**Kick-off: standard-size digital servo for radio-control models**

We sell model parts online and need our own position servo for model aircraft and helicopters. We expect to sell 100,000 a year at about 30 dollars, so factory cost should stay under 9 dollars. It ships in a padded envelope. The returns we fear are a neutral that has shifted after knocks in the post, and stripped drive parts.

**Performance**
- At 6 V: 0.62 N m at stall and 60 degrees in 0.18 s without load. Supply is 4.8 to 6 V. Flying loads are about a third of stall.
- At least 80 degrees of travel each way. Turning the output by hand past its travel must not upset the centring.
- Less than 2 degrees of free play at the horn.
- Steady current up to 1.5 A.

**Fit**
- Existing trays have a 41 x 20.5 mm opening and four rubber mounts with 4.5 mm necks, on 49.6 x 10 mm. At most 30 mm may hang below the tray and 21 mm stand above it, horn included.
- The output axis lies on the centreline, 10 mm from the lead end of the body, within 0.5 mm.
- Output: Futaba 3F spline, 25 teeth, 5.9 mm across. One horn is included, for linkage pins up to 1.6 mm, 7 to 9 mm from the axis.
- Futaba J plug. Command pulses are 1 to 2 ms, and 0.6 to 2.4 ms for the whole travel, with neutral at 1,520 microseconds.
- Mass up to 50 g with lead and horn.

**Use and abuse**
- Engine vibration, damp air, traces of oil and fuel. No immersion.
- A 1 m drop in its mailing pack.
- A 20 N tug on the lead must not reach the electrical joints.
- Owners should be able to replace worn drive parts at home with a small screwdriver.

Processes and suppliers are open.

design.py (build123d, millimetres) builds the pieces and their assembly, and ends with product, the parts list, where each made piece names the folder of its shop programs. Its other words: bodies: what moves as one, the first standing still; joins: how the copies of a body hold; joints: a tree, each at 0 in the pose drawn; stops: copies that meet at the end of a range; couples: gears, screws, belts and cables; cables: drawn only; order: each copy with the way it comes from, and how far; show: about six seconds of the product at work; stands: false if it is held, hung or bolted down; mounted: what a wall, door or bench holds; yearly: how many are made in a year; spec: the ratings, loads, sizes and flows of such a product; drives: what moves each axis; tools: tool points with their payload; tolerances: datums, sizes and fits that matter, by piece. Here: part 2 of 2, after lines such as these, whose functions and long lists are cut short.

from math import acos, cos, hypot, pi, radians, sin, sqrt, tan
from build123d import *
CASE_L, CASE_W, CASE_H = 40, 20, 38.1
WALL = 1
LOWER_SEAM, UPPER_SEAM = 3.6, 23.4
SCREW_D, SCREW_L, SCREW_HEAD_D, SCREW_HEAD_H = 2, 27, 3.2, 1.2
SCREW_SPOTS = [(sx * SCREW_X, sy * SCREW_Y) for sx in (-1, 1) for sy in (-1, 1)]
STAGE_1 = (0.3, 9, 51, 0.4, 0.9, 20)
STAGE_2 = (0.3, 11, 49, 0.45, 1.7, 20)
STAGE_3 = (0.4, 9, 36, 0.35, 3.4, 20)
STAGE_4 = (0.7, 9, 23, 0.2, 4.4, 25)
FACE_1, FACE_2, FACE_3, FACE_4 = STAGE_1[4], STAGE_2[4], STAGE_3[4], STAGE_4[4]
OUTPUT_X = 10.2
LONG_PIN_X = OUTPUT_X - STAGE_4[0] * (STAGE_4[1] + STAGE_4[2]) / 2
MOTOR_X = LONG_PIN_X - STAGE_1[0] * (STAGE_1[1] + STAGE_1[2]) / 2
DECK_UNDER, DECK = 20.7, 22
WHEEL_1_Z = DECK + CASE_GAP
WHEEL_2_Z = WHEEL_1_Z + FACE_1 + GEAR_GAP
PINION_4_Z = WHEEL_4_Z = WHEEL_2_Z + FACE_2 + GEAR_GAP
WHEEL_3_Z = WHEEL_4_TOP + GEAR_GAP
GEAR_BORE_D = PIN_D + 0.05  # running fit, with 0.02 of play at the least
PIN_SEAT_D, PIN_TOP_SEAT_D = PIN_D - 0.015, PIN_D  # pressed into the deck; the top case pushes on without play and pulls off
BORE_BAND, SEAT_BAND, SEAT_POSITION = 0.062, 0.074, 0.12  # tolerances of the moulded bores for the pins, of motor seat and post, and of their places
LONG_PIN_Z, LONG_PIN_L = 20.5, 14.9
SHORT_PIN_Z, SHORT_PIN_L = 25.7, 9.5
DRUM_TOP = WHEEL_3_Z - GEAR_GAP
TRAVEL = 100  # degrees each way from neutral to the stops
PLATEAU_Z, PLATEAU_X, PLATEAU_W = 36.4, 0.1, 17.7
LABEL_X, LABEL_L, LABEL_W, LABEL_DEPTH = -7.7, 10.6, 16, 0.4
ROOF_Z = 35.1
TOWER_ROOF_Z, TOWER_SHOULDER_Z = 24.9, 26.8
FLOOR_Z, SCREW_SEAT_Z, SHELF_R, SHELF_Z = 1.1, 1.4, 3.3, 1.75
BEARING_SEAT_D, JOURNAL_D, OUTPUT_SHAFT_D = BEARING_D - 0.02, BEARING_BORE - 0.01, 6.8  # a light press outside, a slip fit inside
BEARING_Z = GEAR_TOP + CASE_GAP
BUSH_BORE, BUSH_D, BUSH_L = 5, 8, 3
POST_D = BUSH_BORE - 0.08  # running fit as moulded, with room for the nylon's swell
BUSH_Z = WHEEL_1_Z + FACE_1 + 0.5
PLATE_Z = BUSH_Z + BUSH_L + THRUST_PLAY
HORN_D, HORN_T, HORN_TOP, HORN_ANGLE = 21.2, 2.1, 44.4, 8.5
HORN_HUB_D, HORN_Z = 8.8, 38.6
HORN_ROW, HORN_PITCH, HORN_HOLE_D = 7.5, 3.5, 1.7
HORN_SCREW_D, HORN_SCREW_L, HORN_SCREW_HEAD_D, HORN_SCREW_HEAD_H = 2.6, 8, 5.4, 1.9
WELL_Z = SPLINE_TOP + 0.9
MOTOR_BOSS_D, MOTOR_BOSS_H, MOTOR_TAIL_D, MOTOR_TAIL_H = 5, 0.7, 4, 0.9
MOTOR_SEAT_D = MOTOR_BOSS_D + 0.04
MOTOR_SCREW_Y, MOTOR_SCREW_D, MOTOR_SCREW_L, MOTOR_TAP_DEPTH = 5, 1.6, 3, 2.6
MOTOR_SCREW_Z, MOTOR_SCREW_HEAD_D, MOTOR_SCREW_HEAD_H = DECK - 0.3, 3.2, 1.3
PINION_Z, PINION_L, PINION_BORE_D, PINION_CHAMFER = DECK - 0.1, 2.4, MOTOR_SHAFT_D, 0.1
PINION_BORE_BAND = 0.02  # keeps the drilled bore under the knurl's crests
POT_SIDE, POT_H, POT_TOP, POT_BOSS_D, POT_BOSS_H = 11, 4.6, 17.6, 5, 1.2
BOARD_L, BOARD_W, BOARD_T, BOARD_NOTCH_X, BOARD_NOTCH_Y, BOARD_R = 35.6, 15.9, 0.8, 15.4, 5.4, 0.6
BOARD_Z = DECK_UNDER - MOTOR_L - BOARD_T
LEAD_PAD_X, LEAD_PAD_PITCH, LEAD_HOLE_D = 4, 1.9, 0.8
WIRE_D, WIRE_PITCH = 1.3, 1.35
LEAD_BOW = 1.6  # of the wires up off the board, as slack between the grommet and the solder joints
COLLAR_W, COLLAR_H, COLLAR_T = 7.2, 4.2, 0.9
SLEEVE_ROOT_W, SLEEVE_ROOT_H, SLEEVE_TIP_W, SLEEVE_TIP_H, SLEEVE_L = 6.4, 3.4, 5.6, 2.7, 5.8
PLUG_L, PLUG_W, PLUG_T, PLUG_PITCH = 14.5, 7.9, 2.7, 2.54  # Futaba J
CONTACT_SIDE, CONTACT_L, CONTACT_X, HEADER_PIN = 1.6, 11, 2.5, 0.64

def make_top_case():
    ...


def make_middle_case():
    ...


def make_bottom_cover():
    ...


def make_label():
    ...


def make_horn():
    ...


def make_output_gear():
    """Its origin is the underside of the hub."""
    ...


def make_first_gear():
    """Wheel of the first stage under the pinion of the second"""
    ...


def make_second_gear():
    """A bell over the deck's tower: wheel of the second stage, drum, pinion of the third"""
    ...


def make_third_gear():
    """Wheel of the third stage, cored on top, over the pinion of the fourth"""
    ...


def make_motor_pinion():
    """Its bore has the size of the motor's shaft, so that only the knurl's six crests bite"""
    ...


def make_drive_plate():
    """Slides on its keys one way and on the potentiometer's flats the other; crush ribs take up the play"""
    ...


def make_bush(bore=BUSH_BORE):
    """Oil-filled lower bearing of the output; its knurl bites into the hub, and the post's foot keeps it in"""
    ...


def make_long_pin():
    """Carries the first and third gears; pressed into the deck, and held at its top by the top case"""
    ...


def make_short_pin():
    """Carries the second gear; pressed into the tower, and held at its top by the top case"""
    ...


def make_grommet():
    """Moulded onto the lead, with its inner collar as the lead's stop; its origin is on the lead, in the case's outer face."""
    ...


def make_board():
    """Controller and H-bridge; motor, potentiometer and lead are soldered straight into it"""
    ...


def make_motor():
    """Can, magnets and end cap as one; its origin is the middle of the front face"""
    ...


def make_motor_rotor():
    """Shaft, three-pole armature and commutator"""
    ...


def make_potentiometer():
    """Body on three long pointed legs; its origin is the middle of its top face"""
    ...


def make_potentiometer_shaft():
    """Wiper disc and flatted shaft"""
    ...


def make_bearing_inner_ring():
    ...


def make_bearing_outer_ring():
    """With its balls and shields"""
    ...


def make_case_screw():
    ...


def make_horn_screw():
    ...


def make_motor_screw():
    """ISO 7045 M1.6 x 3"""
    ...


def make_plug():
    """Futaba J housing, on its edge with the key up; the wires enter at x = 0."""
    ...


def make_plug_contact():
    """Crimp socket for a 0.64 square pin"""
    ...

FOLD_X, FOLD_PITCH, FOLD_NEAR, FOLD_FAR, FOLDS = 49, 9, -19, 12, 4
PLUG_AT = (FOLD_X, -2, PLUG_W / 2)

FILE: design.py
def wire(k):
    """The way of one wire from the board to the plug: k is -1 for black, 0 for red, 1 for white."""
    exit_x, y, edge_z = CASE_L / 2 + SLEEVE_L, k * WIRE_PITCH, WIRE_D / 2 + (k + 1) * WIRE_PITCH
    outer_x, outer_y = FOLD_X + FOLDS * FOLD_PITCH, FOLD_NEAR - FOLD_PITCH
    pad_z, collar_x = BOARD_Z + BOARD_T + WIRE_D / 2, CASE_L / 2 - WALL - COLLAR_T - 0.2
    way = [((LEAD_PAD_X, k * LEAD_PAD_PITCH, pad_z), (1, 0, 0)),
           (((LEAD_PAD_X + collar_x) / 2, k * (LEAD_PAD_PITCH + WIRE_PITCH) / 2, pad_z + LEAD_BOW), (1, 0, 0)),
           ((collar_x, y, LOWER_SEAM), (1, 0, 0)),
           ((exit_x, y, LOWER_SEAM), (1, 0, 0)),
           ((exit_x + 7 + 0.5 * y, y - 2.3, 2.3), (1, -0.6, -0.12)),
           ((FOLD_X - FOLD_PITCH + 0.7 * y, FOLD_NEAR + 4, 2.2 + 0.7 * y), (0.1, -1, 0)),
           ((FOLD_X, outer_y, edge_z), (1, 0, 0)),
           ((outer_x - FOLD_PITCH, outer_y, edge_z), (1, 0, 0))]
    for n in range(FOLDS):
        x, turn = outer_x - n * FOLD_PITCH, -1 if n % 2 else 1
        start, end = (FOLD_NEAR, FOLD_FAR)[::turn]
        way += [((x, start, edge_z), (0, turn, 0)), ((x, end, edge_z), (0, turn, 0)), ((x - FOLD_PITCH / 2, end + turn * FOLD_PITCH / 2, edge_z), (-1, 0, 0))]
    way.append(((FOLD_X, FOLD_NEAR, edge_z), (0, 1, 0)))
    x, y, z = PLUG_AT
    way += [((x, y + along, z + k * PLUG_PITCH), (0, 1, 0)) for along in (-1, CONTACT_X + 1)]
    return [["case", list(at), list(heading)] for at, heading in way]


if __name__ == "__main__":
    plug_place = Location(PLUG_AT, (0, 0, 90))
    assembly = Compound(children=[
        Location((0, 0, 0)) * make_middle_case(),  # Middle case-1
        Location((0, 0, 0)) * make_top_case(),  # Top case-1
        Location((0, 0, 0)) * make_bottom_cover(),  # Bottom cover-1
        *[Location((x, y, SCREW_SEAT_Z), (180, 0, 0)) * make_case_screw() for x, y in SCREW_SPOTS],  # Case screw
        Location((LABEL_X, 0, PLATEAU_Z - LABEL_DEPTH)) * make_label(),  # Label-1
        Location((0, 0, BOARD_Z)) * make_board(),  # Board-1
        Location((MOTOR_X, 0, DECK_UNDER)) * make_motor(),  # Motor-1
        Location((MOTOR_X, 0, DECK_UNDER)) * make_motor_rotor(),  # Motor rotor-1
        *[Location((MOTOR_X, side * MOTOR_SCREW_Y, MOTOR_SCREW_Z)) * make_motor_screw() for side in (-1, 1)],  # Motor screw
        Location((MOTOR_X, 0, PINION_Z)) * make_motor_pinion(),  # Motor pinion-1
        Location((LONG_PIN_X, 0, LONG_PIN_Z)) * make_long_pin(),  # Long pin-1
        Location((MOTOR_X, 0, SHORT_PIN_Z)) * make_short_pin(),  # Short pin-1
        Location((LONG_PIN_X, 0, WHEEL_1_Z)) * make_first_gear(),  # First gear-1
        Location((MOTOR_X, 0, WHEEL_2_Z)) * make_second_gear(),  # Second gear-1
        Location((LONG_PIN_X, 0, PINION_4_Z)) * make_third_gear(),  # Third gear-1
        Location((OUTPUT_X, 0, BUSH_Z)) * make_output_gear(),  # Output gear-1
        Location((OUTPUT_X, 0, BUSH_Z)) * make_bush(),  # Bush-1
        Location((OUTPUT_X, 0, PLATE_Z)) * make_drive_plate(),  # Drive plate-1
        Location((OUTPUT_X, 0, BEARING_Z)) * make_bearing_inner_ring(),  # Bearing inner ring-1
        Location((OUTPUT_X, 0, BEARING_Z)) * make_bearing_outer_ring(),  # Bearing outer ring-1
        Location((OUTPUT_X, 0, POT_TOP)) * make_potentiometer(),  # Potentiometer-1
        Location((OUTPUT_X, 0, POT_TOP)) * make_potentiometer_shaft(),  # Potentiometer shaft-1
        Location((OUTPUT_X, 0, HORN_Z), (0, 0, HORN_ANGLE)) * make_horn(),  # Horn-1
        Location((OUTPUT_X, 0, WELL_Z), (0, 0, 35)) * make_horn_screw(),  # Horn screw-1
        Location((CASE_L / 2, 0, LOWER_SEAM)) * make_grommet(),  # Grommet-1
        plug_place * make_plug(),  # Plug-1
        *[plug_place * Location((CONTACT_X, 0, k * PLUG_PITCH)) * make_plug_contact() for k in (-1, 0, 1)],  # Plug contact
    ])

BLACK, WHITE = "#2b2b2d plastic", "#efece2 plastic"
MOTOR = "brushed DC motor 17 x 18, three-pole, 6 V, 16000 rpm, 3.9 mN m and 1.3 A at stall, plastic end cap, shaft 1 knurled to 1.03 +0.02"
POTENTIOMETER = "servo potentiometer 11 mm, 5k linear, 220 degrees, flatted shaft 3"
BEARING = "ball bearing MR106ZZ 6 x 10 x 3"
PLUG = "servo plug Futaba J, 3 crimp sockets at 2.54, 3 A"
Z = [0, 0, 1]
STALL = 0.62  # N m at 6 V
LINK_HOLE = [OUTPUT_X + HORN_ROW * cos(radians(HORN_ANGLE)), HORN_ROW * sin(radians(HORN_ANGLE)), HORN_TOP]
SEAM_DATUM = [0, (CASE_W - WALL) / 2, UPPER_SEAM]


def shaft(name, x, z):
    return {"name": name, "type": "hinge", "on": "case", "moves": name, "at": [x, 0, z], "axis": Z}


def mesh(follows, drive, stage, between):
    return {"follows": follows, "drive": drive, "ratio": -stage[2] / stage[1], "between": between}


def gear_bore(z):
    return {"at": [0, 0, z], "d": GEAR_BORE_D, "size": [-BORE_BAND / 2, BORE_BAND / 2]}


def shaft_seat(x, z, d, band):
    return {"at": [x, 0, z], "d": d, "size": band, "position": SEAT_POSITION}


def from_above(*copies):
    return {"put": list(copies), "from": Z, "travel": 25}


def from_below(*copies):
    return {"put": list(copies), "from": [0, 0, -1], "travel": 35}


product = {
    "name": "Standard digital RC servo",
    "yearly": 100000,
    "pieces": {
        "Top case": {"folder": "top_case", "material": "PA6-GF30", "finish": BLACK},
        "Middle case": {"folder": "middle_case", "material": "PA6-GF30", "finish": BLACK},
        "Bottom cover": {"folder": "bottom_cover", "material": "PA6-GF30", "finish": BLACK},
        "Label": {"folder": "label", "material": "PET", "finish": "#1c1c1e plastic"},
        "Horn": {"folder": "horn", "material": "PA6", "finish": BLACK},
        "Output gear": {"folder": "output_gear", "material": "PA6-GF30", "finish": BLACK},
        "Third gear": {"folder": "third_gear", "material": "PA6-GF30", "finish": WHITE},
        "Second gear": {"folder": "second_gear", "material": "PA6-GF30", "finish": WHITE},
        "First gear": {"folder": "first_gear", "material": "PA6-GF30", "finish": WHITE},
        "Motor pinion": {"folder": "motor_pinion", "material": "brass C360", "finish": "brass"},
        "Drive plate": {"folder": "drive_plate", "material": "acetal (POM)", "finish": WHITE},
        "Bush": {"folder": "bush", "material": "sintered bronze", "finish": "bronze"},
        "Long pin": {"folder": "long_pin", "material": "bearing steel 100Cr6", "finish": "steel"},
        "Short pin": {"folder": "short_pin", "material": "bearing steel 100Cr6", "finish": "steel"},
        "Grommet": {"folder": "grommet", "material": "rubber TPU", "finish": "black rubber"},
        "Board": {"folder": "board", "material": "FR4", "finish": "green plastic"},
        "Motor": {"bought": MOTOR, "material": "steel", "finish": "zinc steel", "grams": 11.5,
                  "threads": [{"male": False, "d": MOTOR_SCREW_D, "pitch": 0.35, "from": [0, side * MOTOR_SCREW_Y, 0],
                               "to": [0, side * MOTOR_SCREW_Y, -MOTOR_TAP_DEPTH]} for side in (-1, 1)]},
        "Motor rotor": {"bought": MOTOR, "material": "steel", "finish": "copper", "grams": 4.5},
        "Potentiometer": {"bought": POTENTIOMETER, "material": "PBT-GF30", "finish": "black plastic", "grams": 1.2},
        "Potentiometer shaft": {"bought": POTENTIOMETER, "material": "PBT-GF30", "finish": "black plastic", "grams": 0.3},
        "Bearing inner ring": {"bought": BEARING, "material": "steel", "finish": "steel", "grams": 0.3},
        "Bearing outer ring": {"bought": BEARING, "material": "steel", "finish": "steel", "grams": 0.5},
        "Case screw": {"bought": "cross-recessed self-tapping screw 2 x 27, small pan head", "material": "steel", "finish": "nickel", "grams": 0.7,
                       "threads": [{"male": True, "d": SCREW_D, "pitch": -0.6, "from": [0, 0, 8 - SCREW_L], "to": [0, 0, -SCREW_L]}]},
        "Horn screw": {"bought": "cross-recessed self-tapping screw 2.6 x 8, binding head", "material": "steel", "finish": "blackened steel", "grams": 0.5,
                       "threads": [{"male": True, "d": HORN_SCREW_D, "pitch": -0.9, "from": [0, 0, 0], "to": [0, 0, -HORN_SCREW_L]}]},
        "Motor screw": {"bought": "ISO7045 M1.6x3"},
        "Plug": {"bought": PLUG, "material": "PA6", "finish": "black plastic", "grams": 0.3},
        "Plug contact": {"bought": PLUG, "material": "phosphor bronze", "finish": "gold", "grams": 0.1},
    },
    "bodies": {
        "case": ["Middle case-1"],
        "output": ["Output gear-1", "Bush-1", "Drive plate-1", "Bearing inner ring-1", "Potentiometer shaft-1", "Horn-1", "Horn screw-1"],
        "third gear": ["Third gear-1"],
        "second gear": ["Second gear-1"],
        "first gear": ["First gear-1"],
        "rotor": ["Motor rotor-1", "Motor pinion-1"],
    },
    "joins": [
        ["Motor pinion-1", "Motor rotor-1", "press"],
        ["Bush-1", "Output gear-1", "press"],
        ["Horn-1", "Output gear-1", "press"],
        ["Long pin-1", "Middle case-1", "press"],
        ["Short pin-1", "Middle case-1", "press"],
        ["Bearing outer ring-1", "Top case-1", "press"],
        ["Motor-1", "Board-1", "solder"],
        ["Potentiometer-1", "Board-1", "solder"],
        ["Potentiometer-1", "Middle case-1", "snap"],
        ["Label-1", "Top case-1", "glue"],
    ],
    "joints": [
        {**shaft("output", OUTPUT_X, BEARING_Z), "range": [-TRAVEL, TRAVEL]},
        shaft("third gear", LONG_PIN_X, WHEEL_3_Z),
        shaft("second gear", MOTOR_X, WHEEL_3_Z),
        shaft("first gear", LONG_PIN_X, WHEEL_2_Z),
        shaft("rotor", MOTOR_X, DECK_UNDER),
    ],
    "stops": [{"joint": "output", "at": side * TRAVEL, "between": ["Output gear-1", "Top case-1"]} for side in (-1, 1)],
    "couples": [
        mesh("third gear", "output", STAGE_4, ["Third gear-1", "Output gear-1"]),
        mesh("second gear", "third gear", STAGE_3, ["Second gear-1", "Third gear-1"]),
        mesh("first gear", "second gear", STAGE_2, ["First gear-1", "Second gear-1"]),
        mesh("rotor", "first gear", STAGE_1, ["Motor pinion-1", "First gear-1"]),
    ],
    # 3.9 mN m x 258 x 90% in each of four stages x 97% in lead and bridge gives the stall torque; it runs at a third of that.
    # The motor reaches the steady speed without load against the drag of the greased train, but from rest 60 degrees take 0.19 s even before drag. Commands reach 90 degrees each way, the stops 100.
    "drives": [{"joint": "output", "by": ["Motor-1", "Motor rotor-1"], "rated": 0.21, "peak": STALL, "speed": 333, "brake": False}],
    # The load is no weight on the horn but a linkage's pull in its plane, 6.3 kgf at 10 mm at stall
    "tools": [{"on": "Horn-1", "at": LINK_HOLE, "payload_kg": 6.3}],
    # Supply rail: 4.8 to 6 V from the receiver, by the red and black wires (26 AWG) to J1; 1.3 A at stall, and 2.4 A for the
    # few milliseconds of a reversal at full speed, which plug, wires and tracks bear.
    # Logic rail: 3.3 V, 10 mA, from the regulator U2, for the controller U1 and the potentiometer.
    # Motor: H-bridge Q1 to Q4; U1 switches the low sides itself and the high sides by Q5 and Q6, which are interlocked;
    # the motor's tags are soldered into the board, so it has no cable.
    # Potentiometer: its wiper goes to an analogue input of U1; its legs are soldered into the board.
    # Command: pulses of 1 to 2 ms (0.6 to 2.4 for the whole range) by the white wire to a timer input of U1.
    # There is no holding brake, fan, fuse or stop button; the bridge lets the motor coast with both inputs low, and shorts it with both high.
    # U1 cuts a stalled motor to a third of its current, after a delay that a heating test sets.
    # U1's firmware and neutral trim, loaded at TP1 with the cover off, are not part of this design
    "cables": [{"d": WIRE_D, "finish": finish, "through": wire(k)} for k, finish in ((-1, "black plastic"), (0, "#d8262c plastic"), (1, "white plastic"))],
    "order": [
        {"group": "motor", "steps": [{"put": ["Motor-1", "Motor rotor-1"]}, from_above("Motor pinion-1")]},
        {"group": "output shaft", "steps": [{"put": ["Output gear-1"]}, from_below("Drive plate-1"), from_below("Bush-1")]},
        {"group": "top", "steps": [{"put": ["Top case-1"]}, from_below("Bearing inner ring-1", "Bearing outer ring-1")]},
        {"group": "electronics", "steps": [
            {"put": ["Board-1"]},
            # The lead comes with the grommet moulded on and its plug crimped on; it is soldered in here, with its wires bowed up
            {"put": ["Grommet-1"], "from": [1, 0, 0], "travel": 15},
            from_above("Plug-1", "Plug contact-1", "Plug contact-2", "Plug contact-3"),
        ]},
        {"put": ["Middle case-1"]},
        from_below("@motor"),
        from_above("Motor screw-1", "Motor screw-2"),  # with thread locker
        from_below("Potentiometer-1", "Potentiometer shaft-1"),  # snapped home by a push on its body, with its flats set to neutral
        {"put": ["First gear-1"], "path": [[0, 0, 1.4], [0.8, 0, 0], [0, 0, 15]]},
        from_above("Long pin-1", "Short pin-1"),  # pressed to their seats' floors, the long one through the first gear
        from_above("Second gear-1"),
        from_above("@output shaft"),  # the case is still open below, so the fixture backs the potentiometer
        from_above("Third gear-1"),  # then teeth, pins and post are greased
        from_above("@top"),
        from_below("@electronics"),  # over legs and tags until it lies on the motor; they are soldered only then, free of strain
        from_below("Bottom cover-1"),
        from_below("Case screw-1", "Case screw-2", "Case screw-3", "Case screw-4"),
        from_above("Label-1"),
        from_above("Horn-1"),
        from_above("Horn screw-1"),
    ],
    "show": [
        {"move": {"output": 60}, "seconds": 0.8},
        {"move": {"output": -60}, "seconds": 1.2},
        {"move": {"output": 90}, "seconds": 1.4},
        {"move": {"output": -90}, "seconds": 1.6},
        {"move": {"output": 0}, "seconds": 1},
    ],
    # The gears' bores and the seats of their shafts are held closer than the rest, so that the fine teeth always overlap
    "tolerances": {
        "Motor pinion": {"features": [{"at": [0, 0, PINION_L / 2], "d": PINION_BORE_D, "size": [0, PINION_BORE_BAND]}]},
        "First gear": {"features": [gear_bore(FACE_1)]},
        "Second gear": {"features": [gear_bore(DRUM_TOP - WHEEL_2_Z)]},
        "Third gear": {"features": [gear_bore(FACE_4)]},
        "Middle case": {
            "datums": [SEAM_DATUM, [LONG_PIN_X, 0, DECK - WALL / 2], [OUTPUT_X, POST_D / 2, BUSH_Z + BUSH_L / 2]],
            "features": [shaft_seat(LONG_PIN_X, DECK - WALL / 2, PIN_SEAT_D, [0, BORE_BAND]),
                         shaft_seat(MOTOR_X, TOWER_SHOULDER_Z, PIN_SEAT_D, [0, BORE_BAND]),
                         shaft_seat(MOTOR_X, DECK_UNDER + MOTOR_BOSS_H / 2, MOTOR_SEAT_D, [-SEAT_BAND / 2, SEAT_BAND / 2]),
                         shaft_seat(OUTPUT_X, BUSH_Z + BUSH_L / 2, POST_D, [-SEAT_BAND / 2, SEAT_BAND / 2])]},
        "Top case": {
            "datums": [SEAM_DATUM, [LONG_PIN_X, 0, ROOF_Z], [OUTPUT_X, BEARING_SEAT_D / 2, ROOF_Z]],
            "features": [shaft_seat(x, ROOF_Z, PIN_TOP_SEAT_D, [0, BORE_BAND]) for x in (LONG_PIN_X, MOTOR_X)]},
    },
    "stands": False,
    "mounted": ["Top case-1"],
    "spec": {"grams": 42.8, "volts": 6, "watts": 9, "loads": [
        {"joint": "output", "newton_metres": STALL},
        {"on": "Horn-1", "newtons": round(1000 * STALL / HORN_ROW), "way": [0, 1, 0], "at": LINK_HOLE},
    ]},
}
